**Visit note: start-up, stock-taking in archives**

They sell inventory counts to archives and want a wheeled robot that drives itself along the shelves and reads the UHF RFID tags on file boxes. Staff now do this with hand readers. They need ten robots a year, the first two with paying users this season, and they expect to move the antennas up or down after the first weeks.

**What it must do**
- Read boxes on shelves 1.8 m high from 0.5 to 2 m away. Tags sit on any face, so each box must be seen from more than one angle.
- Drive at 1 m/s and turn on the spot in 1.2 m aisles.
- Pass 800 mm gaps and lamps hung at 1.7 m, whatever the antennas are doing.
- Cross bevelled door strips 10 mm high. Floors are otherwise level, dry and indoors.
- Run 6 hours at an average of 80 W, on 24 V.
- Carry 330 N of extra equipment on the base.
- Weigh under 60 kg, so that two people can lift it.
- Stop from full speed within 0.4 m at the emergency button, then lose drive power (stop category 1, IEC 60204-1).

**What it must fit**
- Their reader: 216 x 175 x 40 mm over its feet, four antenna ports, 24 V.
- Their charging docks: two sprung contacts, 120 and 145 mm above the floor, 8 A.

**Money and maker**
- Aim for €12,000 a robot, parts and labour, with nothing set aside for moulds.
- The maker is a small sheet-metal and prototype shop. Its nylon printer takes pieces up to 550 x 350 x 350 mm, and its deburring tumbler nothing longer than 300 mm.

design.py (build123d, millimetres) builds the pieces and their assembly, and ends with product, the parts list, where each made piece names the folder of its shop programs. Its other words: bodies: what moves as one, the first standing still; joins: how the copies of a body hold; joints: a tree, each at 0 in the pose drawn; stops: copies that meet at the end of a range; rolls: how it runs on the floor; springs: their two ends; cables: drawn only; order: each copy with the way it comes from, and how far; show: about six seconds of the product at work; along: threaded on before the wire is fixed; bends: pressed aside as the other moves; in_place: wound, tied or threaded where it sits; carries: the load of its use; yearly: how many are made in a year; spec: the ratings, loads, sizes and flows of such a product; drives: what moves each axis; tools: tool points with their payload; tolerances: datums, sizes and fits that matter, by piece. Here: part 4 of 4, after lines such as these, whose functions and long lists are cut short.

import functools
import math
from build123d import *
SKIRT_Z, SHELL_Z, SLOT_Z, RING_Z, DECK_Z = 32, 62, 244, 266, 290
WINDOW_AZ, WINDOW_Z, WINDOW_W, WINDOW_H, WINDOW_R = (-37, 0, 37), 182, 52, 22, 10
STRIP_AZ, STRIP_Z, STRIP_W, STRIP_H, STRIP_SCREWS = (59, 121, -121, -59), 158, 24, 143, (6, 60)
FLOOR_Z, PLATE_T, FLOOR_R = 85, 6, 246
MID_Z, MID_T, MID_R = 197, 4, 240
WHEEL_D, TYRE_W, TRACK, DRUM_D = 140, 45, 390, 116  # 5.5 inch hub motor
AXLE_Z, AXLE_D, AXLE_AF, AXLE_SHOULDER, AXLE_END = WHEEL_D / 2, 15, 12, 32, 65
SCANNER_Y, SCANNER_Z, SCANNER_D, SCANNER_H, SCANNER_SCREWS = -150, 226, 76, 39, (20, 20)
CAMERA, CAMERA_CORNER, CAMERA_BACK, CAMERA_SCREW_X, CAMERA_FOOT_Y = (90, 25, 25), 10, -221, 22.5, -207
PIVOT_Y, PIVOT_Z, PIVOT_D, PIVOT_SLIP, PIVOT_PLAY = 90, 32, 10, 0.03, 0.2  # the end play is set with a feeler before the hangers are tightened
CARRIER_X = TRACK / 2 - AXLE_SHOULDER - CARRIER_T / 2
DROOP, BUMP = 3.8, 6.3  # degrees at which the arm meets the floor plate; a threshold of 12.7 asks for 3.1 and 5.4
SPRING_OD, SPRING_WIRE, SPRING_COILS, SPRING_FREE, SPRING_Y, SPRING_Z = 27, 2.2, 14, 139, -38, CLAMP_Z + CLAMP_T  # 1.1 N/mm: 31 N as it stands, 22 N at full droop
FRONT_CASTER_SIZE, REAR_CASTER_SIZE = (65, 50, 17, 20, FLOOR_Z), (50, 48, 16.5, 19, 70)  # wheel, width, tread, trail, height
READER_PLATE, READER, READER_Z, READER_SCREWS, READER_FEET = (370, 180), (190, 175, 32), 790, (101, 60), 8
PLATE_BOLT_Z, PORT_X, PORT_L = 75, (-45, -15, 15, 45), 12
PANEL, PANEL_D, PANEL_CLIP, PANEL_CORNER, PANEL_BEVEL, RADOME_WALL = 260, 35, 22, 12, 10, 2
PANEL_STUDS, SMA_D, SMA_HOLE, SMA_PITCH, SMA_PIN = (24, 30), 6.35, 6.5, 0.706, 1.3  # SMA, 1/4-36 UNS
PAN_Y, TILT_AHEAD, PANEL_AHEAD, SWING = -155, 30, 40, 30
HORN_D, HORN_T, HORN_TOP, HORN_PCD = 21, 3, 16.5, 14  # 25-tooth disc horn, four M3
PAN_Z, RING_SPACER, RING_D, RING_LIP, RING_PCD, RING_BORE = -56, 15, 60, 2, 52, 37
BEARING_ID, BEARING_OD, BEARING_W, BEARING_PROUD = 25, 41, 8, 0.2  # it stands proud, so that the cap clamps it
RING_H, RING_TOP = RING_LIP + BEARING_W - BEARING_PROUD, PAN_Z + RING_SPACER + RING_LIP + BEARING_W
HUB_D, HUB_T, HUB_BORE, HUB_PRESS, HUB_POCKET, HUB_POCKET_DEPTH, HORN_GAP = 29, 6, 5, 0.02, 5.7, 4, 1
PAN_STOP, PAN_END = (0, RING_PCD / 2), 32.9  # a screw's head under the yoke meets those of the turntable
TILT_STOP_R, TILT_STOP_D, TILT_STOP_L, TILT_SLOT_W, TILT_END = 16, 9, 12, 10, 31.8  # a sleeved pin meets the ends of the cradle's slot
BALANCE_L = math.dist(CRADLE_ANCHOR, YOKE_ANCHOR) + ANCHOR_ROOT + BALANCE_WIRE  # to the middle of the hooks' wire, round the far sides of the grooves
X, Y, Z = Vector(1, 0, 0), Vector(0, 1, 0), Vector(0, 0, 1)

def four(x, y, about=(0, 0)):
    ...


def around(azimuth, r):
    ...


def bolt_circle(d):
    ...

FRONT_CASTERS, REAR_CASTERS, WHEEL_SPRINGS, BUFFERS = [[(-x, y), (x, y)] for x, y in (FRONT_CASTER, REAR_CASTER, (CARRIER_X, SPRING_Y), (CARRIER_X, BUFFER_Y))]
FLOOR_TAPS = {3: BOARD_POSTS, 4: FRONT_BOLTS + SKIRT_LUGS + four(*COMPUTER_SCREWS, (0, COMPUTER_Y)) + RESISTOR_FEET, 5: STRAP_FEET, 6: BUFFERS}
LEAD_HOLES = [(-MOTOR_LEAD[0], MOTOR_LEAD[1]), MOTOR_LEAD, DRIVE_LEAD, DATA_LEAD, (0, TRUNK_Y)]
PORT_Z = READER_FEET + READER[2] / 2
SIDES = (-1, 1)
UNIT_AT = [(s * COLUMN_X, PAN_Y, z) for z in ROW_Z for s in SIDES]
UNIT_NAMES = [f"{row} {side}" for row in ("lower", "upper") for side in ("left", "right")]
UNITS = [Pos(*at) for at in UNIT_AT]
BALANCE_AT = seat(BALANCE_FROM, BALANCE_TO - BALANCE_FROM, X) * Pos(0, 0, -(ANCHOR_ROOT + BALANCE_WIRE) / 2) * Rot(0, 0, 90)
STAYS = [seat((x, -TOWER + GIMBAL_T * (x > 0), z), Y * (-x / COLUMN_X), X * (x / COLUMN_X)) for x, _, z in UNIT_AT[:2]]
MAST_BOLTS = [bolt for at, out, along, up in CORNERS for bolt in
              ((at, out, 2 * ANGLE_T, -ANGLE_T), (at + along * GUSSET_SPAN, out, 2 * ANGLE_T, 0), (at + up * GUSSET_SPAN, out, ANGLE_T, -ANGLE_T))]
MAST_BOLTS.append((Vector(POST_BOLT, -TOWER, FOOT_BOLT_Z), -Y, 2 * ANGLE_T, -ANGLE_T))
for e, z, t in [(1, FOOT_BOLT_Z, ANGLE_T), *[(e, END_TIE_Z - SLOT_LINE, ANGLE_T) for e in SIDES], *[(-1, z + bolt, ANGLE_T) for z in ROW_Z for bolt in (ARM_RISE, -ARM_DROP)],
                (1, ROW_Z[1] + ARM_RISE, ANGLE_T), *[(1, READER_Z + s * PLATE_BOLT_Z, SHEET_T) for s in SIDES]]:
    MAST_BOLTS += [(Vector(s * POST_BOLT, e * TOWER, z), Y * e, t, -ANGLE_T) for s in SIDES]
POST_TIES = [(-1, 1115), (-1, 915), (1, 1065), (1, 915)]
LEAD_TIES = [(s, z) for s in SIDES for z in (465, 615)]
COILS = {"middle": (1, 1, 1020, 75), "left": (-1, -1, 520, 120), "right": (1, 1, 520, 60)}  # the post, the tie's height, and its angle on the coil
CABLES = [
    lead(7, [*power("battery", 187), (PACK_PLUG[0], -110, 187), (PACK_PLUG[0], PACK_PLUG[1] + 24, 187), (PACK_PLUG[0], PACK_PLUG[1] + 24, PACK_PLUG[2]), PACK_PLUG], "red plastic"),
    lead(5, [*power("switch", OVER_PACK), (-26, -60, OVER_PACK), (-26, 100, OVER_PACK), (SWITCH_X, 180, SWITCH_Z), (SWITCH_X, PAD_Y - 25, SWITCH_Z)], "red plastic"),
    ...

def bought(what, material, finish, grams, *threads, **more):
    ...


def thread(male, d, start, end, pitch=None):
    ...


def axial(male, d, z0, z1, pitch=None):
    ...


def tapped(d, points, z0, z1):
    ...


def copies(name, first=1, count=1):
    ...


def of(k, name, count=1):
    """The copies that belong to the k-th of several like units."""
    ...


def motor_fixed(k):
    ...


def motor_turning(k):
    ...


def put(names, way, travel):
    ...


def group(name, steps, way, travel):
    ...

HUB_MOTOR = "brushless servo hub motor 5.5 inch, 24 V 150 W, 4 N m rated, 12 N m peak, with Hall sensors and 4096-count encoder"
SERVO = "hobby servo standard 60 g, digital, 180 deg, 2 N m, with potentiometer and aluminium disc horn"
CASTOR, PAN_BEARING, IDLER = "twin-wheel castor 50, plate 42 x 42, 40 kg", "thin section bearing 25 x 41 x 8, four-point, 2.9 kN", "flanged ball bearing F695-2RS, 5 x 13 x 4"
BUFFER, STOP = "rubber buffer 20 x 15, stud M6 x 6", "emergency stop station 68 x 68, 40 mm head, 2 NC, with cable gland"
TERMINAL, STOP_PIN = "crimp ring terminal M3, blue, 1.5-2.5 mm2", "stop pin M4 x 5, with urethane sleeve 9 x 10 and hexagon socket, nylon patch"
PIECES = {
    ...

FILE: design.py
    "Hub motor bearing": bought(HUB_MOTOR, "bearing steel", "ground steel", 39), "Hub motor rotor": bought(HUB_MOTOR, "aluminium and steel", "dark grey paint", 560),
    "Hub motor magnets": bought(HUB_MOTOR, "neodymium", "nickel", 170), "Hub motor cover": bought(HUB_MOTOR, "aluminium", "dark grey paint", 150), "Tyre": bought(HUB_MOTOR, "rubber", "black rubber", 240),
    "Battery": bought("lithium-ion battery pack 25.9 V 20 Ah, 518 Wh, with 40 A protection board, thermistor, handle and XT60 socket", "pvc", "blue plastic", 3600),
    "Navigation computer": bought("fanless navigation computer 24 V 15 W, with inertial sensor, CAN, USB and Ethernet", "aluminium", "dark grey paint", 700),
    "Motor driver": bought("dual brushless servo driver 24 V, 2 x 15 A, CAN, two quick-stop inputs", "aluminium", "black paint", 430),
    "Laser scanner": bought("laser scanner 360 deg, 30 m, USB 5 V 2 W", "pc", "black plastic", 190, *tapped(3, four(*SCANNER_SCREWS), 0, 6)),
    "Depth camera": bought("depth camera 90 x 25 x 25, 87 x 58 deg, USB 5 V 2 W", "aluminium", "black paint", 72, *tapped(3, [(s * CAMERA_SCREW_X, 0) for s in SIDES], 0, 6)),
    "Ultrasonic ranger": bought("ultrasonic range sensor module 40 kHz, 5 V 0.1 W", "abs", "#2a2b38 plastic", 14),
    "LED strip": bought("self-adhesive LED strip, blue, 24 V 3 W, 10 wide, 745 long", "silicone", "#8fdcff plastic", 18),
    "Main switch": bought("round rocker switch, hole 23, on-off, 16 A 250 V", "pa6", "black plastic", 8.5),
    "Ring terminal": bought(TERMINAL, "copper, tinned", "tin", 0.6), "Terminal sleeve": bought(TERMINAL, "pvc", "blue plastic", 0.1),
    "Algorithm computer": bought("single-board computer 85 x 56, four cores 1.5 GHz, 2 GB, 5 V 6 W", "FR4", "green", 46),
    "Main controller": bought("router-class controller module 56 x 50, two Ethernet ports and Wi-Fi, 5 V 2 W", "FR4", "green", 28),
    "Logic converter": bought("potted DC-DC converter 24 V to 5 V 5 A", "aluminium", "plain aluminium", 45),
    "Servo converter": bought("potted DC-DC converter 24 V to 6 V 20 A", "aluminium", "plain aluminium", 270),
    "Reader converter": bought("potted DC-DC converter 18-36 V to 24 V 2 A", "aluminium", "plain aluminium", 115),
    "Grommet": bought("rubber grommet for a 25 mm hole, 25 x 19, 2 mm panel", "rubber", "black rubber", 3),
    "Snap bushing": bought("nylon snap bushing for a 35 mm hole, bore 32, panels to 4 mm", "pa66", "black plastic", 2, flexible=True),
    "RFID reader": bought("UHF RFID reader, four RP-TNC ports, 5 to 30 dBm, Ethernet, 24 V 15 W", "aluminium", "light grey paint", 900,
                          *[thread(True, 11.1, (x, -READER[1] / 2 - 2, PORT_Z), (x, -READER[1] / 2 - PORT_L, PORT_Z), 0.907) for x in PORT_X]),
    "Reader plug": bought("RP-TNC crimp plug, 50 ohm, for RG316", "brass", "nickel", 12, axial(False, 11.1, -8, 0, 0.907)),
    "Emergency stop base": bought(STOP, "abs", "grey plastic", 60), "Emergency stop lid": bought(STOP, "abs", "yellow plastic", 40), "Emergency stop button": bought(STOP, "pa6", "red plastic", 28),
    "Servo case": bought(SERVO, "pa6, glass-filled", "black plastic", 58.8), "Servo output": bought(SERVO, "aluminium", "plain aluminium", 4.5, *tapped(3, bolt_circle(HORN_PCD), HORN_TOP, HORN_TOP - HORN_T)),
    "Pan bearing outer ring": bought(PAN_BEARING, "bearing steel", "ground steel", 17.4), "Pan bearing inner ring": bought(PAN_BEARING, "bearing steel", "ground steel", 13.6),
    "Pan bearing balls": bought(PAN_BEARING, "steel balls in a brass cage", "brass", 4.5),
    "Idler bearing outer ring": bought(IDLER, "bearing steel", "ground steel", 1.9), "Idler bearing inner ring": bought(IDLER, "bearing steel", "ground steel", 0.8),
    "SMA socket": bought("SMA bulkhead socket, 50 ohm, solder pin", "brass", "gold", 3, axial(True, SMA_D, 0, -9, SMA_PITCH)),
    **dict.fromkeys(("SMA nut", "Aerial nut"), bought("SMA panel nut 1/4-36", "brass", "gold", 0.4, axial(False, SMA_D, 0, 2, SMA_PITCH))),
    "Aerial socket": bought("RP-SMA bulkhead socket, 50 ohm, with 200 mm pigtail", "brass", "gold", 4, axial(True, SMA_D, 0, -9, SMA_PITCH)),
    "Aerial": bought("Wi-Fi stub aerial 2.4 GHz, 2 dBi, 50 long, RP-SMA", "abs", "black plastic", 5, axial(False, SMA_D, -4, -9, SMA_PITCH)),
    "SMA plug": bought("SMA right-angle crimp plug, 50 ohm, for RG316", "brass", "gold", 5, axial(False, SMA_D, -4, -9, SMA_PITCH)),
    "Coax clip": bought("self-adhesive cable clip for 3 mm, nylon, base 16 x 16", "pa66", "natural white nylon", 0.5),
    **dict.fromkeys(("Post tie", "Lead tie", "Arm tie", "Coil tie"), bought("cable tie 3.6 x 140, nylon, 180 N", "pa66", "natural white nylon", 0.6, flexible=True)),
}
PIECES["Floor plate"]["threads"] = [t for d, p in FLOOR_TAPS.items() for t in tapped(d, p, 0, PLATE_T)]

BODIES, JOINTS, JOINS, STOPS, SPRINGS, DRIVES = {"frame": ["Floor plate-1"]}, [], [], [], [], []
WHEELS, BENDS = [], []
ROCKER_PARTS = {"Wheel carrier": 1, "Pivot bush": 2, "Caster arm": 1, "Caster arm screw": 4, "Caster mount": 1, "Axle clamp": 1, "Clamp screw": 4, "Spring pilot": 1, "Pilot screw": 1}
FRONT_CASTER_PARTS = ("Front caster mount", "Front caster body", "Front caster left wheel", "Front caster right wheel")
REAR_CASTER_PARTS = ("Caster mount", "Caster hood", "Caster left wheel", "Caster right wheel")

for k, (s, side) in enumerate(zip(SIDES, ("left", "right"))):
    carrier, wheel, rock = f"{side} carrier", f"{side} wheel", f"{side} suspension"
    BODIES[carrier] = [c for name, n in ROCKER_PARTS.items() for c in of(k, name, n)] + of(k + 2, "Caster washer", 4) + of(k + 2, "Caster bolt", 4) + motor_fixed(k)
    BODIES[wheel] = motor_turning(k)
    JOINTS += [{"name": rock, "type": "hinge", "on": "frame", "moves": carrier, "at": [s * CARRIER_X, PIVOT_Y, PIVOT_Z], "axis": [-1, 0, 0], "range": [-DROOP, BUMP]},  # a level floor holds it at 0
               {"name": wheel, "type": "hinge", "on": carrier, "moves": wheel, "at": [s * TRACK / 2, 0, AXLE_Z], "axis": [1, 0, 0]}]
    STOPS += [{"joint": rock, "at": end, "between": [*of(k, "Caster arm"), "Floor plate-1"]} for end in (-DROOP, BUMP)]
    SPRINGS.append({"copy": f"Wheel spring-{k + 1}", "from": [carrier, [*WHEEL_SPRINGS[k], SPRING_Z]], "to": ["frame", [*WHEEL_SPRINGS[k], MID_Z]]})
    BENDS.append(of(k, "Buffer rubber") + of(k, "Wheel carrier"))
    JOINS += [[bush, *of(k, "Wheel carrier"), "press"] for bush in of(k, "Pivot bush", 2)]
    JOINS += [[*of(k, "Battery pad"), ("Battery stop-1", "Battery gate-1")[k], "glue"], [*of(k, "LED strip"), *of(k, "Light ring half"), "glue"]]
    # The controller ramps at 1.2 m/s2, slows to 1 m/s2 across in bends and halts at 1.8 m/s2, at which all four casters stay down.
    DRIVES.append({"joint": wheel, "by": of(k, "Hub motor stator") + of(k, "Hub motor rotor"), "rated": 4, "peak": 12, "speed": 820})
    WHEELS.append([wheel, *of(k, "Tyre")])
    for caster, host, (x, y), (d, _, _, trail, height), parts in ((f"caster {2 * k + 1}", "frame", FRONT_CASTERS[k], FRONT_CASTER_SIZE, FRONT_CASTER_PARTS),
                                                                  (f"caster {2 * k + 2}", carrier, REAR_CASTERS[k], REAR_CASTER_SIZE, REAR_CASTER_PARTS)):
        BODIES[caster] = of(k, parts[1])
        JOINTS.append({"name": f"{caster} swivel", "type": "hinge", "on": host, "moves": caster, "at": [x, y, height], "axis": [0, 0, 1]})
        for twin, part in zip((f"{caster} left wheel", f"{caster} right wheel"), parts[2:]):
            BODIES[twin] = of(k, part)
            JOINTS.append({"name": twin, "type": "hinge", "on": caster, "moves": twin, "at": [x, y + trail, d / 2], "axis": [1, 0, 0]})
            WHEELS.append([twin, *of(k, part)])
ANTENNA_PARTS = {"Ground plate": 1, "Panel stud": 4, "Panel nut": 4, "Patch screw": 1, "Lower patch spacer": 1, "Lower patch": 1, "Upper patch spacer": 1, "Upper patch": 1, "Patch nut": 1, "Nylon spacer": 4, "Nylon screw": 4, "Nylon nut": 4,
                 "Feed tab": 1, "Feed screw": 1, "Feed nut": 1, "SMA socket": 1, "SMA nut": 1, "SMA plug": 1, "Coax clip": 1, "Radome": 1, "Radome screw": 8, "Cradle": 1, "Horn screw": 4, "Cradle anchor": 1,
                 "Idler bearing inner ring": 1, "Idler spacer": 1, "Idler shim": 1, "Idler screw": 1, "Idler nut": 1}
YOKE_PARTS = {"Yoke": 1, "Pan hub": 1, "Pan bearing inner ring": 1, "Hub screw": 4, "Driving screw": 4, "Pan stop screw": 1, "Idler bearing outer ring": 1, "Tilt stop pin": 1, "Tilt stop sleeve": 1, "Yoke anchor": 1}
for k, (name, (x, y, z)) in enumerate(zip(UNIT_NAMES, UNIT_AT)):
    (pan_case, tilt_case), (pan_output, tilt_output) = of(k, "Servo case", 2), of(k, "Servo output", 2)
    BODIES[f"{name} yoke"] = [c for part, n in YOKE_PARTS.items() for c in of(k, part, n)] + [pan_output, tilt_case, *of(2 * k + 1, "Servo screw", 4)]
    BODIES[f"{name} antenna"] = [c for part, n in ANTENNA_PARTS.items() for c in of(k, part, n)] + [tilt_output]
    # Stops lie just past both ranges. The panels of a row, 40 apart, are steered as a pair: the controller gives them one tilt, and lets them converge by 12 degrees at most.
    JOINTS += [{"name": f"{name} pan", "type": "hinge", "on": "frame", "moves": f"{name} yoke", "at": [x, y, z + RING_TOP], "axis": [0, 0, 1], "range": [-SWING, SWING]},
               {"name": f"{name} tilt", "type": "hinge", "on": f"{name} yoke", "moves": f"{name} antenna", "at": [x, y - TILT_AHEAD, z], "axis": [1, 0, 0], "range": [-SWING, SWING]}]
    STOPS += [{"joint": f"{name} tilt", "at": s * TILT_END, "between": of(k, "Tilt stop sleeve") + of(k, "Cradle")} for s in SIDES]
    STOPS += [{"joint": f"{name} pan", "at": s * PAN_END, "between": [*of(k, "Pan stop screw"), of(k, "Turntable screw", 4)[j]]} for s, j in zip(SIDES, (1, 2))]
    ends = [list((UNITS[k] * BALANCE_AT * Pos(0, 0, along)).position) for along in (0, BALANCE_L)]
    SPRINGS.append({"copy": f"Balance spring-{k + 1}", "from": [f"{name} antenna", ends[0]], "to": [f"{name} yoke", ends[1]]})
    DRIVES += [{"joint": f"{name} {axis}", "by": by, "rated": 0.65, "peak": 2, "speed": 60} for axis, by in (("pan", [pan_case, pan_output]), ("tilt", [tilt_case, tilt_output]))]
    JOINS += [[c, *of(k, host), "press"] for part, n, host in (("Bracket clinch nut", 4, "Pan bracket"), ("Pan bearing inner ring", 1, "Pan hub"), ("Idler bearing outer ring", 1, "Yoke"), ("Panel stud", 4, "Ground plate")) for c in of(k, part, n)]
    JOINS += [[*of(k, "Feed tab"), *of(k, "SMA socket"), "solder"], [*of(k, "Coax clip"), *of(k, "Ground plate"), "glue"]]
JOINS += [[c, host, "press"] for names, host in ((of(0, "Shell insert", 8), "Side panel-1"), (of(1, "Shell insert", 8), "Side panel-2"), (copies("Case board standoff", 1, 8) + copies("Clinch standoff", 1, 6), "Case base-1"),
                                                 (copies("Clinch standoff", 7, 4) + copies("Plate clinch nut", 1, 12), "Reader plate-1")) for c in names]
JOINS += [["Fascia-1", "Front shell-1", "glue"], ["Main switch-1", "Rear shell-1", "snap"], ["Grommet-1", "Case base-1", "snap"], ["Grommet-2", "Case cover-1", "snap"]]
JOINS += [[name, "Middle plate-1", "snap"] for name in copies("Snap bushing", 1, len(LEAD_HOLES))]
POST_AT = dict(zip(four(1, 1), copies("Post", 1, 4)))
JOINS += [[name, POST_AT[s, -1], "tie"] for name, (s, _) in zip(copies("Post tie", 1, len(POST_TIES)), POST_TIES)]
JOINS += [[name, POST_AT[s, 1], "tie"] for name, (s, _) in zip(copies("Lead tie", 1, len(LEAD_TIES)), LEAD_TIES)] + [[name, "Cross arm-3", "tie"] for name in copies("Arm tie", 1, 2)]
JOINS += [[name, POST_AT[at[:2]], "tie"] for name, at in zip(copies("Coil tie", 1, len(COILS)), COILS.values())]


def caster_steps(parts, k, bolts):
    """Its bolts come in from the sides, over the wheels."""
    return [put([c for part in parts for c in of(k, part)], -Z, 90),
            *[{"put": of(2 * bolts + j, name, 2), "path": [[0, 0, -8.5], [20 * s, 0, 0], [0, 0, -85]]} for name in ("Caster washer", "Caster bolt") for j, s in enumerate(SIDES)]]


def rocker_steps(k):
    """Built aside with its hangers, which the shoulder screw lines up; it comes out again below, after their four screws."""
    one, out, (inner_bush, outer_bush) = functools.partial(of, k), X * SIDES[k], of(k, "Pivot bush", 2)
    return [{"put": one("Wheel carrier")}, put([inner_bush], -out, 20), put([outer_bush], out, 20), put(one("Inner hanger"), -out, 20), put(one("Outer hanger"), out, 20), put(one("Pivot screw"), out, 80),
            put(one("Caster arm"), Z, 30), put(one("Caster arm screw", 4), Z, 40), *caster_steps(REAR_CASTER_PARTS, k, k + 2), put(motor_fixed(k) + motor_turning(k), Z, 140),
            *[put(one(part, n), Z, 80) for part, n in (("Axle clamp", 1), ("Clamp screw", 4), ("Spring pilot", 1), ("Pilot screw", 1))]]


def chassis_steps():
    steps = [{"put": ["Floor plate-1"]}, put(copies("Lower pillar", 1, 6) + copies("Gate pillar", 1, 2), Z, 20), put(copies("Pillar screw", 1, 4) + copies("Floor plate screw", 1, 4), -Z, 30)]
    for k in range(2):
        steps += [*caster_steps(FRONT_CASTER_PARTS, k, k), put(of(k, "Buffer plate") + of(k, "Buffer rubber"), -Z, 90)]
    for k in range(2):
        steps += [*group(f"wheel unit {k + 1}", rocker_steps(k), -Z, 160), put(of(k, "Hanger screw", 4), Z, 130)]
    steps += group("battery stop", [{"put": ["Battery stop-1"]}, put(["Battery pad-1"], Y, 20)], Z, 120)
    steps += [put(copies(name, 1, count), Z, 130) for name, count in (
        ("Battery strap", 2), ("Strap screw", 6), ("Navigation computer", 1), ("Brake resistor", 1), ("Unit screw", 8), ("Board standoff", 8), ("Power board", 1), ("Sensor board", 1), ("Board screw", 8), ("Wheel spring", 2))]
    steps += group("middle plate", [{"put": ["Middle plate-1"]}, put(copies("Snap bushing", 1, len(LEAD_HOLES)), Z, 20), put(copies("Spring pilot", 3, 2), -Z, 20), put(copies("Pilot screw", 3, 2), -Z, 20)], Z, 30)
    steps += [put(copies("Pillar screw", 5, 4), Z, 30), put(["Motor driver-1"], Z, 30), put(copies("Unit screw", 9, 4), Z, 50)]
    steps += group("scanner", [{"put": ["Scanner stand-1"]}, put(["Laser scanner-1"], Z, 20), put(copies("Sensor screw", 1, 4), -Z, 40)], Z, 60)
    steps += group("camera", [{"put": ["Camera bracket-1"]}, put(["Depth camera-1"], -Y, 20), put(copies("Sensor screw", 5, 2), Y, 40)], Z, 80)
    return steps + [put(copies("Sensor screw", 7, 6), Z, 80), put(copies("Pillar stud", 1, 4), Z, 90), put(copies("Upper pillar", 1, 4), Z, 90), put(copies("Slot standoff", 1, 6), Z, 100)]


def skin_steps():
    steps = []
    for k, way in enumerate((X, -X)):
        inserts = [put(of(j, "Shell insert", 4), Vector(*around(STRIP_AZ[j], 1)), 20) for j in (2 * k, 2 * k + 1)]
        steps += group(f"side panel {k + 1}", [{"put": of(k, "Side panel")}, *inserts], way, 80)
    steps += [put(copies("Shell screw", 1, 4), Z, 100), put(["Slot cover-1"], Z, 60), put(copies("Cover screw", 1, 6), Z, 60), put(["Cable trunk-1"], Z, 100)]
    rings = [step for k in range(2) for step in group(f"light ring {k + 1}", [{"put": of(k, "Light ring half")}, put(of(k, "LED strip"), Z, 40)], -Z, 40)]
    steps += group("deck", [{"put": ["Top plate-1"]}, *rings, put(["Slot ceiling-1"], -Z, 20), put(copies("Light ring screw", 1, 8), -Z, 40)], Z, 40)
    steps += [put(["Top cover-1"], Z, 20), put(copies("Cover screw", 7, 4), Z, 20), put(copies("Top plate screw", 1, 4), Z, 40), put(copies("Deck spacer", 1, 8), Z, 20)]
    return steps + [*[{"put": of(k, "Skirt half"), "path": [[0, 0, SHELL_Z - FLOOR_Z - 1], [0, 270 * s, 0]]} for k, s in enumerate(SIDES)], put(copies("Skirt screw", 1, 8), -Z, 90)]


def closing_steps():
    """Battery and end shells go on last, with the robot standing, and come off first for service."""
    front = [{"put": ["Front shell-1"]}, {"put": ["Fascia-1"], "path": [[0, 15, 0], [0, 0, 60]]}]
    for k, a in enumerate(WINDOW_AZ):
        front += [put(names, -Vector(*around(a, 1)), 200) for names in (of(k, "Sensor bezel"), of(k, "Ultrasonic ranger"), of(k, "Ranger screw", 2))]
    rear = [{"put": ["Rear shell-1"]}, put(copies("Charging strip", 1, 2), Y, 20), put(copies("Contact screw", 1, 4), -Y, 170), put(copies("Terminal spacer", 1, 2), -Y, 170),
            *[put(of(k, "Ring terminal") + of(k, "Terminal sleeve"), -Y, 170) for k in range(2)], put(copies("Terminal washer", 1, 2), -Y, 170), put(copies("Terminal screw", 1, 2), -Y, 170), put(["Main switch-1"], Y, 40)]
    steps = [put(["Battery-1"], Y, 220), *group("battery gate", [{"put": ["Battery gate-1"]}, put(["Battery pad-2"], -Y, 20)], Y, 70), put(copies("Gate screw", 1, 2), Y, 70),
             *group("front shell", front, -Y, 180), *group("rear shell", rear, Y, 180)]
    for k, a in enumerate(STRIP_AZ):
        steps += [put(names, Vector(*around(a, 1)), 40) for names in (of(k, "Cover strip"), of(k, "Strip screw", 4))]
    return steps


def bolted(*numbers):
    """Mast bolts that go in the same way, and their nuts."""
    way = MAST_BOLTS[numbers[0] - 1][1]
    return [put([f"Mast bolt-{k}" for k in numbers], way, 60), put([f"Mast nut-{k}" for k in numbers], -way, 20)]


def side_frame(k):
    """Two posts with their gussets, joined by the foot and head ties; the gussets' round holes square it."""
    out, front, rear = X * SIDES[k], (4 * k + 1, 4 * k + 3), (4 * k + 2, 4 * k + 4)
    posts = [[{"put": [post]}, *[step for g in gussets for step in (put([f"Gusset-{g}"], out, 20), *bolted(3 * g))]] for post, gussets in zip(of(k, "Post", 2), (front, rear))]
    ties = [step for tie, g in zip((k + 1, k + 3), front) for step in (put([f"Cross tie-{tie}"], out, 60), *bolted(3 * g - 2, 3 * g - 1))]
    return [*posts[0], *ties, *group(f"rear post {k + 1}", posts[1], -out, 60), *bolted(*[3 * g - j for g in rear for j in (2, 1)])]


def mast_steps():
    """Each member is bolted as it goes on."""
    plate = [{"put": ["Reader plate-1"]}, put(copies("Plate clinch nut", 1, 8), -Y, 10), put(copies("Plate clinch nut", 9, 4) + copies("Clinch standoff", 7, 4), Y, 20)]
    steps = [*side_frame(0), put(["Cross arm-1"], -Y, 60), *bolted(35), *group("right side frame", side_frame(1), Y, 200), *bolted(36),
             put(["Gusset-9"], -Y, 20), *bolted(27), put(["Rail shim-1"], -Y, 20), put(["Deck rail-1"], -Y, 60), *bolted(25, 26, 28)]
    for member, bolt in (("Deck rail-2", 29), ("Cross tie-5", 31), ("Cross tie-6", 33), ("Cross arm-2", 37), ("Cross arm-3", 39), ("Cross arm-4", 41), ("Cross tie-7", 43)):
        steps += [put([member], MAST_BOLTS[bolt - 1][1], 60), *bolted(bolt, bolt + 1)]
    steps += [*group("reader plate", plate, Y, 60), *bolted(45, 46, 47, 48)]
    case = [{"put": ["Case base-1"]}, put(copies("Case board standoff", 1, 8) + copies("Clinch standoff", 1, 6), -Z, 20), put(["Grommet-1"], Z, 20), put(["Algorithm computer-1", "Main controller-1", "Logic converter-1"], Z, 30),
            put(copies("Case board screw", 1, 8) + copies("Case screw", 1, 2), Z, 40), put(copies("Case standoff", 1, 4), Z, 40)]
    cover = [{"put": ["Case cover-1"]}, put(["Grommet-2"], -Z, 40), put(["Aerial socket-1"], -Z, 60), put(["Aerial nut-1"], Z, 20), put(["Aerial-1"], Z, 20)]
    return [*group("mast", steps, Z, 20), put(copies("Deck bolt", 1, 8), Z, 40), *group("control case", case, Z, 20), put(copies("Case foot screw", 1, 4), Z, 60),
            *group("case cover", cover, Z, 60), put(copies("Case screw", 3, 4), Z, 20),
            put(["RFID reader-1", "Emergency stop base-1"], Y, 200), put(copies("Plate screw", 1, 8), Y, 200), put(["Emergency stop lid-1", "Emergency stop button-1"], Y, 200),
            put(["Servo converter-1", "Reader converter-1", "Servo board-1"], -Y, 60), put(copies("Plate screw", 9, 4) + copies("Board screw", 9, 4), -Y, 60), put(copies("Reader plug", 1, 4), -Z, 30)]


def unit_steps(k):
    """One antenna, its pan-tilt unit, and the way they go onto the cross arms. The servos are centred before their horns are screwed on."""
    name, one = UNIT_NAMES[k], functools.partial(of, k)
    feed = [{"put": one("Lower patch")}, put(one("Feed tab"), Y, 20), put(one("Feed screw"), -Y, 20), put(one("Feed nut"), Y, 20)]
    antenna = [{"put": one("Ground plate")}, put(one("Panel stud", 4), -Y, 20), put(one("Patch screw"), Y, 40), put(one("SMA socket"), -Y, 40), put(one("SMA nut"), Y, 20), put(one("Nylon screw", 4), Y, 40),
               put(one("Lower patch spacer") + one("Nylon spacer", 4), -Y, 40), *group(f"{name} feed", feed, -Y, 40),
               *[put(one(part, n), -Y, 40) for part, n in (("Nylon nut", 4), ("Upper patch spacer", 1), ("Upper patch", 1), ("Patch nut", 1), ("Radome", 1))],
               *[put(one(part, n), Y, 70) for part, n in (("Radome screw", 8), ("Cradle", 1), ("Panel nut", 4), ("SMA plug", 1), ("Coax clip", 1))], put(one("Cradle anchor"), -X, 110)]
    turntable = [{"put": one("Pan hub")}, put(one("Pan bearing outer ring") + one("Pan bearing inner ring") + one("Pan bearing balls"), -Z, 20), put(one("Bearing ring"), -Z, 20), put(one("Bearing cap"), Z, 20)]
    yoke = [{"put": one("Yoke")}, put(one("Idler bearing outer ring") + one("Idler bearing inner ring"), -X, 20), put(one("Yoke anchor"), -X, 20), put(one("Pan stop screw"), -Z, 20)]
    unit = [{"put": one("Pan bracket")}, put(one("Bracket clinch nut", 4), -Y, 120), put(of(2 * k, "Servo case") + of(2 * k, "Servo output"), Z, 120), put(of(2 * k, "Servo screw", 4), Z, 100),
            put(one("Driving screw", 4), Z, 100), put(one("Turntable spacer", 4), Z, 100), *group(f"{name} turntable", turntable, Z, 80), put(one("Turntable screw", 4), Z, 100), *group(f"{name} yoke", yoke, Z, 60), put(one("Hub screw", 4), Z, 80),
            put(of(2 * k + 1, "Servo case") + of(2 * k + 1, "Servo output"), X, 60), put(of(2 * k + 1, "Servo screw", 4), X, 40), *group(f"{name} antenna", antenna, -Y, 80),
            put(one("Horn screw", 4), X, 110), put(one("Idler spacer"), Z, 150), put(one("Idler shim"), Z, 150), put(one("Idler screw"), -X, 130), {"put": one("Idler nut"), "path": [[10, 0, 0], [0, 0, 150]]},
            put(one("Tilt stop pin") + one("Tilt stop sleeve"), -X, 130), put(one("Balance spring"), -X, 130)]
    return [*group(f"{name} unit", unit, -Y, 100), *[put(one("Cable stay"), Y, 20)] * (k < len(STAYS)), put(one("Bracket bolt", 4), Y, 20)]


def aim(pan, upper, lower):
    """The panels of a row pan together, since they would meet if both turned inward."""
    return {f"{name} {axis}": angle for name in UNIT_NAMES for axis, angle in (("pan", pan), ("tilt", upper if name.startswith("upper") else lower))}


product = {
    "name": "RFID inventory mobile robot",
    "yearly": 10,
    "pieces": PIECES, "bodies": BODIES, "joins": JOINS, "joints": JOINTS, "stops": STOPS, "springs": SPRINGS, "bends": BENDS, "drives": DRIVES, "cables": CABLES,
    "tools": [{"on": f"Radome-{k}", "at": [x, y - TILT_AHEAD - PANEL_AHEAD - PANEL_D, z], "payload_kg": 0} for k, (x, y, z) in enumerate(UNIT_AT, 1)],  # the antennas carry nothing
    "tolerances": {"Pan hub": {"general": "ISO 2768-mK", "features": [{"at": [(BEARING_ID + HUB_PRESS) / 2, 0, -BEARING_W / 2], "size": "js6"}]},
                   "Bearing ring": {"general": "ISO 2768-fH", "features": [{"at": [BEARING_OD / 2, 0, RING_LIP + BEARING_W / 2], "size": "H7"}]}},
    "rolls": {"along": [0, -1, 0], "wheels": WHEELS},
    "carries": [{"on": ["Top plate-1"], "newtons": 330}],
    "order": [*chassis_steps(), *skin_steps(), *mast_steps(), *[step for k in range(4) for step in unit_steps(k)],
              {"put": copies("Post tie", 1, len(POST_TIES)) + copies("Lead tie", 1, len(LEAD_TIES)) + copies("Arm tie", 1, 2) + copies("Coil tie", 1, len(COILS)), "in_place": "tied"}, *closing_steps()],
    "show": [{"light": True, "seconds": 0.4}, {"move": aim(SWING, 0, 0), "seconds": 0.8}, {"move": {"roll": 450, **aim(SWING, -20, 25)}, "seconds": 1.4},
             {"move": {"roll": 700, **aim(-SWING, 15, -15)}, "seconds": 1.4}, {"move": {"roll": 250, **aim(-SWING, -20, 25)}, "seconds": 1.2}, {"move": {"roll": 0, **aim(0, 0, 0)}, "seconds": 1}],
    "spec": {"size": [560, 513, 1495], "grams": 48000, "volts": 24, "watts": 80, "run_hours": 6},
}
